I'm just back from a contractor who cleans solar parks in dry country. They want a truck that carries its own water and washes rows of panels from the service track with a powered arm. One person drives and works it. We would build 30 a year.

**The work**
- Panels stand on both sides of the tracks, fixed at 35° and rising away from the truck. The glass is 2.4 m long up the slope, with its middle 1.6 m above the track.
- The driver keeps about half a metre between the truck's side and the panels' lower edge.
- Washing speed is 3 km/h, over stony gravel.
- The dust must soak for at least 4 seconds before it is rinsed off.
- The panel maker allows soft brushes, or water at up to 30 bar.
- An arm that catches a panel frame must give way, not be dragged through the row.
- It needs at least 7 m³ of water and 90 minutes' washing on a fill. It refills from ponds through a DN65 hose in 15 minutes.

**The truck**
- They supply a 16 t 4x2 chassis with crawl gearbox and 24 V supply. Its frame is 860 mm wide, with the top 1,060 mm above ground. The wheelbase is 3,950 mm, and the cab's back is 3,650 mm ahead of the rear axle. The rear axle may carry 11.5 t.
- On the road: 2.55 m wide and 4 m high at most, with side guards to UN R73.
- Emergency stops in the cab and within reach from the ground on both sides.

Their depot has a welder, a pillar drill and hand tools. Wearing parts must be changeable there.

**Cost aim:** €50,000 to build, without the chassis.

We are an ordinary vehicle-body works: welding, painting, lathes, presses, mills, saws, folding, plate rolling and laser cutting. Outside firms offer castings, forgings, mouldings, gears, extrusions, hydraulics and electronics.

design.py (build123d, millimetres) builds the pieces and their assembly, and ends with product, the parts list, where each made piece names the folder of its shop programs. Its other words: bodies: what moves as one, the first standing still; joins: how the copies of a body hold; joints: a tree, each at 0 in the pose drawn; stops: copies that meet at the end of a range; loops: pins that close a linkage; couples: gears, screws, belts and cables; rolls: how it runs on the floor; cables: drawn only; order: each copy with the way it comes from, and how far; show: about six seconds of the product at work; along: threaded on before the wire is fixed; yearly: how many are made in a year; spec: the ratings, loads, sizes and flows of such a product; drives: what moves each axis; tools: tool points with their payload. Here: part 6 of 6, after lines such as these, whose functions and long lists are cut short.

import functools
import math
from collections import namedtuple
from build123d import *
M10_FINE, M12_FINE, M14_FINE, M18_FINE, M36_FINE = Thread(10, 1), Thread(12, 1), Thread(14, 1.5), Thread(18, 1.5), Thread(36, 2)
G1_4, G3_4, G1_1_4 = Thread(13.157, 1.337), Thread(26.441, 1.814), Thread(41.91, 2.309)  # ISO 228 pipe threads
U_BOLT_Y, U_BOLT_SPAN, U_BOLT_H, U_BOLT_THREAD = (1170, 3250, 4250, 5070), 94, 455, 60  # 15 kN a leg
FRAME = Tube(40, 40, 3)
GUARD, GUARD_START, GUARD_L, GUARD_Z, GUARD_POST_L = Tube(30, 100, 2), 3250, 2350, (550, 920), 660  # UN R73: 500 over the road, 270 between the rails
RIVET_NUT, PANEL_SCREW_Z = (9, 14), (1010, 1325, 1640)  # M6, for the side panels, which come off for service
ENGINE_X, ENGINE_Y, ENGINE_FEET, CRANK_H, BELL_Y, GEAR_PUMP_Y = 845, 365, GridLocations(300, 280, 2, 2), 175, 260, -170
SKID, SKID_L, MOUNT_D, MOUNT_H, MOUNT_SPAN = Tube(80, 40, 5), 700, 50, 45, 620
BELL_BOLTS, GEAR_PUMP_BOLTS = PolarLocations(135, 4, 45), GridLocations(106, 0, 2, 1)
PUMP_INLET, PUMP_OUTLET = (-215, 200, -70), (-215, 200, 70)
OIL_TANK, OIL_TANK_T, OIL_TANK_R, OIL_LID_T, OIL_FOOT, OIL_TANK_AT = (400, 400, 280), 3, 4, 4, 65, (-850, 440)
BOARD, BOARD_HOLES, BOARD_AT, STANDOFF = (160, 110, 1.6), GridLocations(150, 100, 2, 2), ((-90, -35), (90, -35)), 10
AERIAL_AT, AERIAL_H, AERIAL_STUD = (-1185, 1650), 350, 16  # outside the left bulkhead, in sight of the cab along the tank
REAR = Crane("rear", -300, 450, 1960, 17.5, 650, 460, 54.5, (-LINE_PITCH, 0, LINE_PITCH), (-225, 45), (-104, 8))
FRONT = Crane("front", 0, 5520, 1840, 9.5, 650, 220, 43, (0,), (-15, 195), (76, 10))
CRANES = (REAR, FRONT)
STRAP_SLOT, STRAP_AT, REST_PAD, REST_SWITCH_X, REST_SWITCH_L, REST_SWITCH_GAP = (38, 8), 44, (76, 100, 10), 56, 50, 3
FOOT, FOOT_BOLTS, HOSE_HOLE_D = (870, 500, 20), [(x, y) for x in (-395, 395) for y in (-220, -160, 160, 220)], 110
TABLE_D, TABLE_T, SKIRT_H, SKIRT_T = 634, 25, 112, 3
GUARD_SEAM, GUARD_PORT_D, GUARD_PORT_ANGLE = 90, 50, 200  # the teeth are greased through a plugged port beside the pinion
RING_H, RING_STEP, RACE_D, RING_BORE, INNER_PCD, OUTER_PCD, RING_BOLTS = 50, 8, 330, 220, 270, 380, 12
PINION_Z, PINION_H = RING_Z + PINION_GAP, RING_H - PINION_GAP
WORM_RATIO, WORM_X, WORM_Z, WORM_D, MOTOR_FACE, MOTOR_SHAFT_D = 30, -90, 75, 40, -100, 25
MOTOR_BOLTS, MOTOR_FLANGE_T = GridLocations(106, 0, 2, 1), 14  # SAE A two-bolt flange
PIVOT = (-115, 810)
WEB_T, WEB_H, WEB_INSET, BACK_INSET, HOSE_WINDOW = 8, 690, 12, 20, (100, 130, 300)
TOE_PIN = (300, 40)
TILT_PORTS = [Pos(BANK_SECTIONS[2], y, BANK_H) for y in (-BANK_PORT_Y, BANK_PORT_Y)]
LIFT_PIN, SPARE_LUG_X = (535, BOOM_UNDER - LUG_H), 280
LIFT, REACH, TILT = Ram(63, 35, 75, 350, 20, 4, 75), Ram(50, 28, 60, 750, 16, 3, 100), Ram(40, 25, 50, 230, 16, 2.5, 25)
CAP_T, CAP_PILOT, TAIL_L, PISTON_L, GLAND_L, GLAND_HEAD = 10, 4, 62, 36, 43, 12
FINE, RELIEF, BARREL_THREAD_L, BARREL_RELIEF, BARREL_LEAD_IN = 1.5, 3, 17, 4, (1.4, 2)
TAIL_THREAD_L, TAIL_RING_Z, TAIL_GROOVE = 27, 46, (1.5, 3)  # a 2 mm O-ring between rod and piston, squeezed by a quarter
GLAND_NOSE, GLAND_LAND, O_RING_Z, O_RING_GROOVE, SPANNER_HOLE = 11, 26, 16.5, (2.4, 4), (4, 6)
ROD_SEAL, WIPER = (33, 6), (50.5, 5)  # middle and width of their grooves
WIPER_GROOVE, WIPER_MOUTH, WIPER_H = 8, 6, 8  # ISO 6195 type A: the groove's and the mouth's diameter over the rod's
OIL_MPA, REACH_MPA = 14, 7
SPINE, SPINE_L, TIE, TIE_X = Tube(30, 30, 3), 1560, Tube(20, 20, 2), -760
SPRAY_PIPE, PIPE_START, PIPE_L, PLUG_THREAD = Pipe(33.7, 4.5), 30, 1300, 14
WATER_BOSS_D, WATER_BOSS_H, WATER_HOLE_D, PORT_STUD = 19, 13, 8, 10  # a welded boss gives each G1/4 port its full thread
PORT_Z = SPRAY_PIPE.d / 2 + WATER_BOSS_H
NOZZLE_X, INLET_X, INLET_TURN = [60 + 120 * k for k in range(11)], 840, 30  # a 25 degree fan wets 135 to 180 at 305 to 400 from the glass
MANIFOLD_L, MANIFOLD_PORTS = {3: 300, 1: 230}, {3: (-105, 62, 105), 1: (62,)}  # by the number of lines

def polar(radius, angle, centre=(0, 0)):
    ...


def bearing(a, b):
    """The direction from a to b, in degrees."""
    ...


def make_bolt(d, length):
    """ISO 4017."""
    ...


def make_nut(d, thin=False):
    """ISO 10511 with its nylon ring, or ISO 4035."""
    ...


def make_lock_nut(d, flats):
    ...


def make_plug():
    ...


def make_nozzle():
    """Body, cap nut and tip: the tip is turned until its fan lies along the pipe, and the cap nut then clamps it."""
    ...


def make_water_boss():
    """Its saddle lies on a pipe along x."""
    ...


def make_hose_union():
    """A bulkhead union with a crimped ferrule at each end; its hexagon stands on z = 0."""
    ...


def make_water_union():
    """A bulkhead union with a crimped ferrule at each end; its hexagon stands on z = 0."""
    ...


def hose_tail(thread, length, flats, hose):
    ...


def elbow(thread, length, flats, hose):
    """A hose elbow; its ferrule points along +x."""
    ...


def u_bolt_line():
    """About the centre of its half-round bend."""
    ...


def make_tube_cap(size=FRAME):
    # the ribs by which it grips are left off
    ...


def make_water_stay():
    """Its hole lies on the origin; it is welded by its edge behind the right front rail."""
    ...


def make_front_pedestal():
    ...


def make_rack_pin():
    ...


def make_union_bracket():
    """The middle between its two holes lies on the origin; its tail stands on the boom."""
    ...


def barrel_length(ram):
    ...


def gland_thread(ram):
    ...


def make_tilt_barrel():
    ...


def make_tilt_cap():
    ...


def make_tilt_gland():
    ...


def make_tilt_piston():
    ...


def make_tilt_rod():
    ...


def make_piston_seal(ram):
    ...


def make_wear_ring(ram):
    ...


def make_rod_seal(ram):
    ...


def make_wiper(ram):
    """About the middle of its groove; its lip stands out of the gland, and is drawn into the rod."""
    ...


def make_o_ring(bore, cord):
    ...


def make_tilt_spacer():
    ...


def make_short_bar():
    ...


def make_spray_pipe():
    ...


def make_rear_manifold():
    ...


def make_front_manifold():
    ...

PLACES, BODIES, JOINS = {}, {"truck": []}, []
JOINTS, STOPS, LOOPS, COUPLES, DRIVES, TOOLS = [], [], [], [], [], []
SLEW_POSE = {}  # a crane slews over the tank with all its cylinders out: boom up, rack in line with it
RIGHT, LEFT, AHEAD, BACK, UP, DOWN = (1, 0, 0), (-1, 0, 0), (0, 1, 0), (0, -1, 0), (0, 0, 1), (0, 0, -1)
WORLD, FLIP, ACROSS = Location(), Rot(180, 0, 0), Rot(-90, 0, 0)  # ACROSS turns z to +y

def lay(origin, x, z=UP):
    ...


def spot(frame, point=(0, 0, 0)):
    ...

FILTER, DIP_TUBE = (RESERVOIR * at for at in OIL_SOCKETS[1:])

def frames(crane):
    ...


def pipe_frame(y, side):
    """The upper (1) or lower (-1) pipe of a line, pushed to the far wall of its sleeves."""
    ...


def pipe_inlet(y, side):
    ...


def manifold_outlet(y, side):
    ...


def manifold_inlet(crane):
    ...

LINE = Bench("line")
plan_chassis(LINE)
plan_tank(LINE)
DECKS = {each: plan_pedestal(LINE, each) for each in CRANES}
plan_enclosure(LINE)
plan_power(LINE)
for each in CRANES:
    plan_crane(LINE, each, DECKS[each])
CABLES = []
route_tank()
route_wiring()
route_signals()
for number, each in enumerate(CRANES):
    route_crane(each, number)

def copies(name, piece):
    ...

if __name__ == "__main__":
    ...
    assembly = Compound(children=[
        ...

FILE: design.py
        *copies("Water boss", make_water_boss()),  # Water boss
        *copies("Lower water boss", make_water_boss()),  # Lower water boss
        *copies("Rear manifold", make_rear_manifold()),  # Rear manifold
        *copies("Spine cap", make_tube_cap(SPINE)),  # Spine cap
        *copies("Tie cap", make_tube_cap(TIE)),  # Tie cap
        *copies("Plug", make_plug()),  # Plug
        *copies("Water elbow", elbow(G3_4, 12, 30, 28)),  # Water elbow
        *copies("Hose tail", hose_tail(G1_4, PORT_STUD, 17, 14)),  # Hose tail
        *copies("Lower pipe", make_spray_pipe()),  # Lower pipe
        *copies("Pipe elbow", elbow(G1_4, PORT_STUD, 17, 14)),  # Pipe elbow
        *copies("Upper pipe", make_spray_pipe()),  # Upper pipe
        *copies("Jam nut M8", make_nut(8, thin=True)),  # Jam nut M8
        *copies("Bolt M8x20", make_bolt(8, 20)),  # Bolt M8x20
        *copies("Nozzle", make_nozzle()),  # Nozzle
        *copies("Rack pin", make_rack_pin()),  # Rack pin
        *copies("Tilt barrel", make_tilt_barrel()),  # Tilt barrel
        *copies("Tilt cap", make_tilt_cap()),  # Tilt cap
        *copies("Tilt gland", make_tilt_gland()),  # Tilt gland
        *copies("Tilt rod seal", make_rod_seal(TILT)),  # Tilt rod seal
        *copies("Tilt wiper", make_wiper(TILT)),  # Tilt wiper
        *copies("Tilt O-ring", make_o_ring(TILT.bore - 5, 3)),  # Tilt O-ring
        *copies("Tilt piston", make_tilt_piston()),  # Tilt piston
        *copies("Tilt piston seal", make_piston_seal(TILT)),  # Tilt piston seal
        *copies("Tilt wear ring", make_wear_ring(TILT)),  # Tilt wear ring
        *copies("Tilt rod", make_tilt_rod()),  # Tilt rod
        *copies("Tilt spacer", make_tilt_spacer()),  # Tilt spacer
        *copies("Front pedestal", make_front_pedestal()),  # Front pedestal
        *copies("Short bar", make_short_bar()),  # Short bar
        *copies("Front manifold", make_front_manifold()),  # Front manifold
        *copies("Union bracket", make_union_bracket()),  # Union bracket
        *copies("Hose union", make_hose_union()),  # Hose union
        *copies("Union nut", make_lock_nut(18, 24)),  # Union nut
        *copies("Water union", make_water_union()),  # Water union
        *copies("Water union nut", make_lock_nut(36, 46)),  # Water union nut
        *copies("Water stay", make_water_stay()),  # Water stay
    ])


YELLOW, LEMON, RED, SCARLET, BLACK = "#e0920c paint", "#ecc12e paint", "#96202a paint", "#c0202c paint", "#1d222a paint"
S235, S355, ALLOY, C45, STAINLESS = "mild steel S235", "structural steel S355", "alloy steel 42CrMo4", "steel C45", "stainless steel 304"
CHASSIS = "truck chassis 4x2 16 t with 169 kW diesel motor, crawl gearbox and 6.33:1 axle reducer"
SLEW_RING = "slewing bearing, four-point ball, 330 race, 87 teeth module 5, sealed, with H8 centring bores and two grease ports in the inner ring's top face"
SLEW_GEAR = "worm gearbox 30:1, centres 90, self-locking, 550 N m, on taper roller bearings, with a friction torque limiter set to 500 N m"
SLEW_MOTOR, BEACON = "orbital hydraulic motor 50 cm3, SAE A, with dual counterbalance valve", "LED beacon 24 V 10 W, amber, on an M10 stud"


def made(names, material, finish):
    return {name: {"folder": name.lower().replace(" ", "_").replace("-", "_"), "material": material, "finish": finish} for name in names.split(", ")}


def bought(name, finish, grams, material="steel", *threads, **words):
    return {"bought": name, "finish": finish, "material": material, "grams": grams, **({"threads": list(threads)} if threads else {}), **words}


def thread(size, start, end, male=False):
    return {"male": male, "d": size[0], "pitch": size[1], "from": list(start), "to": list(end)}


def stud(size, length):
    return thread(size, (0, 0, 0), (0, 0, -length), True)


def tapped(size, places, depth):
    return [thread(size, spot(at), spot(at, (0, 0, -depth))) for at in places]


def cylinder_pieces(kind, ram, paint):
    size, end = (gland_thread(ram), FINE), barrel_length(ram)
    pieces = made(f"{kind} barrel, {kind} cap", S355, paint) | made(f"{kind} gland", "cast iron", "zinc steel") | made(f"{kind} piston", C45, "steel") | made(f"{kind} rod", C45, "chrome")
    pieces[f"{kind} barrel"]["threads"] = [thread(size, (0, 0, end), (0, 0, end - BARREL_THREAD_L))]
    pieces[f"{kind} gland"]["threads"] = [thread(size, (0, 0, GLAND_LAND), (0, 0, GLAND_L - RELIEF), True)]
    pieces[f"{kind} rod"]["threads"] = [thread((ram.tail, FINE), (0, 0, 0), (0, 0, TAIL_THREAD_L), True)]
    return pieces | {
        f"{kind} rod seal": bought(f"NBR U-cup rod seal {ram.rod} x {ram.rod + 2 * ram.lip}", "black rubber", 3, "rubber NBR"),
        f"{kind} wiper": bought(f"NBR wiper ring ISO 6195 A {ram.rod} x {ram.rod + WIPER_GROOVE} x {WIPER[1]}", "black rubber", 2, "rubber NBR"),
        f"{kind} O-ring": {"bought": f"ORING {ram.bore - 5}x3", "material": "rubber NBR"},
        f"Tail O-ring {ram.tail}": {"bought": f"ORING {ram.tail - 3}x2", "material": "rubber NBR"},
        f"{kind} piston seal": bought(f"NBR double-acting piston seal {ram.bore}", "black rubber", 8, "rubber NBR"),
        f"{kind} wear ring": bought(f"split PTFE guide ring {ram.bore} x 6 x 1.5", "#8a6a3c plastic", 3, "PTFE", flexible=True),
    }


M6, M10, M12, M16 = (6, 1), (10, 1.5), (12, 1.75), (16, 2)
# Nuts lock themselves. Screws in tapped holes and the cylinders' glands are set with threadlocker, and the water fittings have
# taper threads made up with sealant; all are drawn parallel and dry
PIECES = {
    "Chassis frame": bought(CHASSIS, BLACK, 1470e3), "Cab": bought(CHASSIS, YELLOW, 620e3), "Cab glass": bought(CHASSIS, "#22303a plastic", 40e3, "glass"),
    "Driveline": bought(CHASSIS, "#33363a paint", 950e3), "Prop shaft": bought(CHASSIS, BLACK, 55e3), "Axle housing": bought(CHASSIS, BLACK, 280e3),
    "Axle shaft": bought(CHASSIS, BLACK, 300e3), "Front hub": bought(CHASSIS, BLACK, 85e3), "Rim": bought(CHASSIS, "#55585c paint", 40e3), "Tyre": bought(CHASSIS, "black rubber", 62e3, "rubber NR"),
    "Battery": bought("lead-acid battery 24 V 120 Ah in its box, with master switch and fuses of 125 A and 20 A", "black plastic", 78e3, "PP"),
    "Fill pump": bought("self-priming tanker pump 40 m3/h, DN65, with non-return valve and hose coupling, driven from the power take-off", "#3fa596 paint", 70e3, "cast iron"),
    **made("Subframe rail", S355, YELLOW),
    **made("Cross member, Stiffener, Outrigger, Guard post, Guard rail, Ladder stile, Rung, Saddle, Saddle rib, Doubler, Sump plate, Shell plate, Fill plate, Manhole plate, Side strip, "
           "Tank socket, Fill pipe, Baffle, Tank head, Manhole neck, Manhole flange, Grab pad, Grab loop", S235, YELLOW),
    **made("Sump trough, Sump side, Overflow plate, Overflow pipe, Baffle rib, Head rib, Catwalk bracket, Catwalk, Rest cleat, Cradle", S235, YELLOW), **made("Rear rest, Front rest", S355, YELLOW),
    **made("Rest pad", "rubber EPDM", "black rubber"),
    "Rest switch": bought("inductive proximity switch M12 x 1, 24 V 0.2 A, 6 mm range, IP67", "nickel", 25, "brass", stud(M12_FINE, REST_SWITCH_L)),
    "Switch nut": bought("lock nut M12 x 1", "nickel", 6, "brass", thread(M12_FINE, (0, 0, 0), (0, 0, 5))),
    **made("Wing, Wing flange", S235, BLACK), **made("Cushion", "oak", "oak"), **made("U-bolt, U-bolt plate", S355, "zinc steel"), **made("Manhole gasket", "rubber EPDM", "black rubber"),
    "U-bolt seat": bought("cast U-bolt saddle, M16, for a 75 frame", BLACK, 720, "cast iron"), "Cushion screw": {"bought": "ISO10642 M6x25"},
    "Manhole cover": bought("quick-lock manhole cover 500 with breather", YELLOW, 18e3),
    "Tank valve": bought("angle ball valve G1 1/4 with hose tail and a limit switch 24 V 1 A, two contacts made when open", "brass", 1200, "brass", stud(G1_1_4, 20)),
    "Return valve": bought("angle non-return valve G1 1/4 with 19 hose tail", "brass", 560, "brass", stud(G1_1_4, 20)),
    "Gauge cock": bought("angle gauge cock G1 1/4 with 19 hose tail", "brass", 530, "brass", stud(G1_1_4, 20)),
    "Sump plug": bought("hexagon drain plug G1 1/4", "brass", 400, "brass", stud(G1_1_4, 16)),
    "Hose clamp": bought("hose clamp DIN 3015, 28, with weld plate", "zinc steel", 150),
    "Float switch": bought("float switch 24 V 1 A, two reed contacts, G1 1/4", "stainless steel", 300, STAINLESS, stud(G1_1_4, 20)),
    **made("Rear beam, Sill, Front sill, Step post, Landing, Left floor, Right floor, Hanger, Rear post, Front post, Corner post, Side rail, Left rail, Right rail, Front rail, "
           "Left panel, Right panel, Left bulkhead, Right bulkhead, Side panel, Handrail, Walkway, Walkway bracket", S235, YELLOW),
    "Panel grip": bought("recessed pull for a 110 x 36 cut-out, push-in", "#e0a018 plastic", 28, "PA6"),
    **{f"{name} cap": bought(f"ribbed tube insert {size.w} x {size.h}", "#e0a018 plastic", round(size.w * size.h / 160), "HDPE")
       for name, size in (("Tube", FRAME), ("Guard", GUARD), ("Spine", SPINE), ("Tie", TIE))},
    **made("Hanger shim", "galvanised steel DX51D", "zinc steel"),
    "Rivet nut": bought("flush-head rivet nut M6", "zinc steel", 4, "steel", *tapped(M6, [WORLD], RIVET_NUT[1])), "Panel screw": {"bought": "ISO7380 M6x16"},
    "Grommet": bought("EPDM grommet for a 56 hole", "black rubber", 9, "rubber EPDM"),
    "Tail lamp": bought("LED rear combination lamp 24 V 12 W: tail, stop, indicator and reverse", "#8c1420 plastic", 450, "PC"),
    "Arrow lamp": bought("LED chevron lamp 24 V 2 W", "#6e1428 plastic", 90, "PC", stud(M10, 16)),
    "Beacon base": bought(BEACON, "#b8b8b4 paint", 350, "aluminium", stud(M10, FRAME.h + 14)), "Beacon lens": bought(BEACON, "#f07800 plastic", 150, "PC"),
    "Pump engine": bought("air-cooled V-twin diesel engine 13 kW with fuel tank, silencer, remote key switch, 24 V starter and run solenoid", "#8e1c1c paint", 62e3, "aluminium",
                          *tapped(M10, [Pos(0, BELL_Y, CRANK_H) * ACROSS * at for at in BELL_BOLTS] + [lay((0, GEAR_PUMP_Y, CRANK_H), RIGHT, BACK) * at for at in GEAR_PUMP_BOLTS], 25)),
    **made("Exhaust pipe, Exhaust stay", S235, BLACK),
    "Pump clutch": bought("electromagnetic clutch 24 V 30 W, 60 N m, in a flanged housing", "aluminium", 7500, "aluminium"),
    **made("Skid, Engine bearer, Reservoir trough, Reservoir end, Reservoir rim, Reservoir lid", S235, BLACK), **made("Reservoir gasket", "rubber NBR", "black rubber"),
    "Drain plug": bought("magnetic drain plug G1 1/4", "zinc steel", 370, "steel", stud(G1_1_4, 16)),
    "Sight glass": bought("oil level sight glass G1 1/4", "aluminium", 70, "aluminium", stud(G1_1_4, 16)),
    "Reservoir socket": {"folder": "tank_socket", "material": S235, "finish": BLACK},
    "Engine mount": bought("rubber bobbin mount 50 x 45, M10 studs", "black rubber", 190, "steel", stud(M10, 20), thread(M10, (0, 0, MOUNT_H), (0, 0, MOUNT_H + 20), True)),
    "Water pump": bought("triplex plunger pump 70 L/min, 7 MPa, with reduction gear", "#1f56a0 paint", 30e3, "aluminium", *tapped(G1_1_4, [Pos(PUMP_INLET) * FLIP], 25), *tapped(G3_4, [Pos(PUMP_OUTLET)], 25)),
    "Gear pump": bought("tandem hydraulic gear pump 2 x 5 cm3, 2 x 15 L/min, 14 MPa, SAE A", "aluminium", 3200, "aluminium"),
    "Strainer": bought("angle suction strainer 32, 50 mesh, with screw-off bowl and wall foot", "black plastic", 1100, "PP"),
    "Pump elbow": bought("swivel hose elbow G1 1/4 x 32", "brass", 750, "brass", stud(G1_1_4, 20)),
    "Regulator": bought("unloader 3 MPa with gauge, safety valve and two solenoid three-way valves 24 V 20 W", "brass", 5500, "brass", stud(G3_4, 16)),
    "Breather": bought("filler breather G1 1/4", "black plastic", 120, "PA6", stud(G1_1_4, 20)),
    "Oil filter": bought("return filter G1 1/4, 25 micron, with down tube", "#d8d8d4 paint", 1200, "aluminium", stud(G1_1_4, 20)),
    "Suction pipe": bought("suction elbow G1 1/4 x 25 with dip tube", "zinc steel", 1100, "steel", stud(G1_1_4, 20)),
    **made("Relay box, Relay box lid", "steel DC01", "#b9bcbe paint"), **made("Lid gasket", "foam", "black rubber"), **made("Relay board", "FR4", "green"),
    "Standoff": {"bought": f"STANDOFF M3x{STANDOFF}"}, "Clinch nut": {"bought": "CLINCH M5"}, "Cable gland": {"bought": "GLAND M16"},
    "Gland nut": bought("gland lock nut M16 x 1.5", "black plastic", 2, "PA6", thread((16, 1.5), (0, 0, 0), (0, 0, 5))),
    "Stop button": bought("emergency stop button 22 mm, IP67, two normally closed contacts, 24 V 6 A", "#d01818 plastic", 60, "PA6", stud((22, 1), 14)),
    "Work switch": bought("key-operated cam switch 22 mm, IP65, 24 V 25 A, road and work, key free in road", "black plastic", 140, "PA6", stud((22, 1), 14)),
    "Button nut": bought("lock nut M22 x 1", "black plastic", 3, "PA6", thread((22, 1), (0, 0, 0), (0, 0, 5))),
    "Receiver": bought("radio remote receiver 24 V 3 W, 16 proportional outputs with dither, regulated by 8 current-sense inputs, 4 switched outputs, two stop contacts, aerial socket", "black plastic", 260, "ABS"),
    "Aerial": bought("half-wave whip aerial 433 MHz, angled foot with an M12 stud", "black plastic", 70, "PA6", stud(M12_FINE, AERIAL_STUD)),
    "Safety relay": bought("two-channel safety relay 24 V 2 W, three force-guided paths of 8 A, a signal contact, monitored reset", "#e8c820 plastic", 180, "PA6"),
    **made("Pedestal foot, Rear pedestal, Front pedestal, Gusset, Long gusset, Pedestal deck, Slew finger, Turntable, Column back, Column side, Head plate, Column front, Toe lug, "
           "Boom tube, Boom cheek, Boom hub, Anchor boss, Lug, Lug pad, Boom collar, Hose guide", S355, YELLOW),
    **made("Gear guard, Guard pan, Tail plate, Camera bridge, Union bracket, Water stay", S235, YELLOW),
    "Outer ring": bought(SLEW_RING, BLACK, 23e3, "steel", *tapped(M16, [at * FLIP for at in PolarLocations(OUTER_PCD / 2, RING_BOLTS)], RING_H)),
    "Inner ring": bought(SLEW_RING, BLACK, 18e3),
    "Worm gearbox": bought(SLEW_GEAR, YELLOW, 20e3, "cast iron", *tapped(M12, [lay((WORM_X, MOTOR_FACE, WORM_Z), RIGHT, BACK) * at for at in MOTOR_BOLTS], 22)),
    "Worm wheel shaft": bought(SLEW_GEAR, "steel", 5400, "steel", *tapped(M12, [Pos(0, 0, PINION_Z + 1) * FLIP], 29)), "Worm": bought(SLEW_GEAR, "steel", 1500),
    "Slew motor": bought(SLEW_MOTOR, YELLOW, 5200, "cast iron"), "Slew motor shaft": bought(SLEW_MOTOR, "steel", 800),
    **made("Pinion", ALLOY, "blackened steel"),
    "Pinion washer": bought("washer ISO 7094 M12", "zinc steel", 43), "Pin washer": bought("washer ISO 7093 M10", "zinc steel", 12), "Pad washer": bought("washer ISO 7093 M5", "zinc steel", 1.5),
    "Valve bank": bought("four-section proportional solenoid valve 24 V, 30 W coils, with a three-way inlet compensator, a pressure compensator in each section, "
                         "spools of 10, 16, 2 and 12 L/min, 14 MPa relief, and port reliefs of 5 MPa (slew, lowering) and 7 MPa (reach)",
                         "#6e2a26 paint", 11e3, "cast iron", *tapped(G1_4, TILT_PORTS, PORT_STUD + 3)),
    "Flow regulator": bought("pressure-compensated flow regulator G1/4, 0.5 to 3 L/min, with free return", "zinc steel", 160, "steel", stud(G1_4, PORT_STUD)),
    "Guard plug": bought(f"NBR blind grommet for a {GUARD_PORT_D} hole", "black rubber", 22, "rubber NBR"),
    **{f"{name} liner": bought(f"EPDM U edging for {plate} mm plate", "black rubber", grams, "rubber EPDM")
       for name, plate, grams in (("Foot", FOOT[2], 28), ("Table", TABLE_T, 32), ("Window", WEB_T, 22))},
    "Hose tie": bought("cable tie 8 x 200", "black plastic", 3, "PA6"),
    **made("Boom bush, Tip bush, Eye bush", "phosphor bronze", "bronze"), **made("Boom pin, Eye pin, Rack pin, Anchor pin, Lock pin", ALLOY, "zinc steel"),
    **made("Keeper, Tilt spacer", S235, "zinc steel"), **made("Mouth pad, Tail pad", "acetal (POM)", "black plastic"),
    **made("Mouth shim, Tail shim", "galvanised steel DX51D", "zinc steel"), "Guide liner": bought("EPDM U edging for 10 mm plate", "black rubber", 8, "rubber EPDM"),
    "Hose union": bought("hydraulic bulkhead union M18 x 1.5, DN8, with crimped ferrules", "zinc steel", 110, "steel", stud(M18_FINE, 16)),
    "Union nut": bought("lock nut M18 x 1.5", "zinc steel", 10, "steel", thread(M18_FINE, (0, 0, 0), (0, 0, 5))),
    "Water union": bought("bulkhead hose union M36 x 2, DN19, with crimped ferrules", "stainless steel", 520, STAINLESS, stud(M36_FINE, 16)),
    "Water union nut": bought("lock nut M36 x 2", "stainless steel", 32, STAINLESS, thread(M36_FINE, (0, 0, 0), (0, 0, 5))),
    "Grease nipple": bought("grease nipple DIN 71412 A M10 x 1", "zinc steel", 7, "steel", stud(M10_FINE, 5.5)),
    "Camera": bought("colour camera 24 V 3 W, IP67, on a stalk with an M10 stud", "#e4e4e0 paint", 380, "aluminium", stud(M10, 17)),
    **made("Slider tube, Slider boss, Slider collar, Hose horn", S355, BLACK), **made("Tip tube, Tip packing, Tip hub, Tip cap, Tilt tab, Eye, Port boss", S355, RED),
    **cylinder_pieces("Lift", LIFT, RED), **cylinder_pieces("Reach", REACH, RED), **cylinder_pieces("Tilt", TILT, RED),
    "Holding valve": bought("dual counterbalance valve 20 L/min, banjo mount M14 x 1.5", "zinc steel", 650, "steel", stud(M14_FINE, 9)),
    "Lift valve": bought("dual counterbalance valve 20 L/min, banjo mount M14 x 1.5, with two swivel hose elbows DN8", "zinc steel", 800, "steel", stud(M14_FINE, 9)),
    "Reach valve": bought("dual counterbalance valve 20 L/min, preset, banjo mount M14 x 1.5, with two 10 mm tubes and unions", "zinc steel", 780, "steel", stud(M14_FINE, 9)),
    "Banjo": bought("banjo hose fitting M14 x 1.5", "zinc steel", 55, "steel", stud(M14_FINE, 9)),
    **made("Spine, Long bar, Short bar, Side bar, Rack tie, Pipe sleeve, Manifold foot", S355, LEMON), **made("Rack cheek", S355, YELLOW), **made("Rear manifold, Front manifold", STAINLESS, LEMON),
    "Upper pipe": {"folder": "spray_pipe", "material": STAINLESS, "finish": LEMON}, "Lower pipe": {"folder": "spray_pipe", "material": STAINLESS, "finish": SCARLET},
    **{name: bought("weld-on saddle boss G1/4 for 1 inch pipe", paint, 16, STAINLESS, *tapped(G1_4, [Pos(0, 0, PORT_Z)], WATER_BOSS_H))
       for name, paint in (("Water boss", LEMON), ("Lower water boss", SCARLET))},
    "Plug": bought("hexagon drain plug G3/4", "stainless steel", 90, STAINLESS, stud(G3_4, PLUG_THREAD - 2)),
    "Water elbow": bought("hose elbow G3/4 x 19", "stainless steel", 320, STAINLESS, stud(G3_4, 12)),

    "Pipe elbow": bought("hose elbow G1/4 x 8", "stainless steel", 60, STAINLESS, stud(G1_4, PORT_STUD)),
    "Hose tail": bought("hose tail G1/4 x 8", "stainless steel", 45, STAINLESS, stud(G1_4, PORT_STUD)),
    "Nozzle": bought("flat fan nozzle G1/4 with cap nut and tip, 25 degrees, 0.8 L/min at 3 MPa", "stainless steel", 35, STAINLESS, stud(G1_4, PORT_STUD)),
    **{f"Bolt M{size}": {"bought": f"ISO4017 M{size}"} for size in ("5x16", "6x12", "6x16", "8x16", "8x20", "10x20", "10x35", "10x110", "12x30", "16x45", "16x50")},
    **{f"Screw M{size}": {"bought": f"ISO4762 M{size}"} for size in ("3x6", "4x16", "5x10", "5x12", "16x50")},
    **{f"Nut M{d}": {"bought": f"ISO10511 M{d}"} for d in (6, 10, 16)}, **{f"Rod nut M{d}": {"bought": f"ISO10511 M{d}x{FINE}"} for d in (16, 20)},
    "Jam nut M8": {"bought": "ISO4035 M8"},
}
PIECES["U-bolt"]["threads"] = [thread(M16, end, (*end[:2], U_BOLT_H - U_BOLT_THREAD), True) for end in u_bolt_line()[::3]]
RACK = frames(REAR).rack


def lift_stroke(crane, rise):
    """How far the lift rod comes out to raise the boom to this angle."""
    now, then = (math.dist(TOE_PIN, polar(math.hypot(*LIFT_PIN), angle + bearing((0, 0), LIFT_PIN), PIVOT)) for angle in (-crane.droop, rise))
    return round(then - now, 2)


product = {
    "name": "Solar panel washing truck with two telescopic spray booms",
    "yearly": 30,
    "pieces": PIECES,
    "bodies": BODIES,
    "joins": JOINS,
    "joints": JOINTS,
    "stops": STOPS,
    "loops": LOOPS,
    "couples": COUPLES,
    "drives": DRIVES,
    "tools": TOOLS,
    "rolls": {"along": [0, 1, 0], "wheels": [*[["travel", f"Tyre-{k}"] for k in (1, 2, 3, 4)], ["left front wheel", "Tyre-5"], ["right front wheel", "Tyre-6"]], "driven_by": "travel"},
    "cables": CABLES,
    "order": LINE.steps,
    "show": [
        {"move": {"travel": 100}, "seconds": 1.1, "steady": True},
        {"move": {"travel": 200, "rear lift rod": 30, "front lift rod": 30, "rear tilt rod": 20, "front tilt rod": 20, "rear reach": 80, "front reach": 80}, "seconds": 1.1, "steady": True},
        {"move": SLEW_POSE["rear"] | SLEW_POSE["front"] | {f"{each.name} reach": -each.out for each in CRANES}, "seconds": 1.4},
        {"move": {"rear slew": REAR.stowed[0], "front slew": FRONT.stowed[0] / 2}, "seconds": 1.4},
        {"move": {"rear lift rod": lift_stroke(REAR, REAR.stowed[1]), "front slew": FRONT.stowed[0]}, "seconds": 0.8},
        {"move": {"front lift rod": lift_stroke(FRONT, FRONT.stowed[1])}, "seconds": 0.5},
        {"move": {"travel": 270}, "seconds": 0.8, "steady": True},
    ],
    "spec": {
        "grams": 7700e3,
        "volts": 24,
        "flows": [
            {"of": "water", "bar": 30, "bore": 7, "in": spot(RACK * manifold_inlet(REAR), (50, 0, 24)), "out": spot(RACK * manifold_outlet(MANIFOLD_PORTS[3][0], 1), (0, 0, 20))},
            {"of": "water", "bar": 30, "bore": 0.9, "in": spot(RACK * pipe_inlet(0, 1), (25, 0, 17)), "out": spot(RACK * pipe_frame(0, 1), (NOZZLE_X[0], 0, -PORT_Z - 12))},
            {"of": "oil", "bar": 1, "bore": 22, "in": spot(DIP_TUBE, (0, 0, 10 - OIL_TANK[2])), "out": spot(DIP_TUBE, (70, 0, 27))},
        ],
        "loads": [{"in": f"{kind} barrel-1", "bar": 10 * mpa} for kind, mpa in (("Lift", OIL_MPA), ("Reach", REACH_MPA), ("Tilt", OIL_MPA))],
    },
}
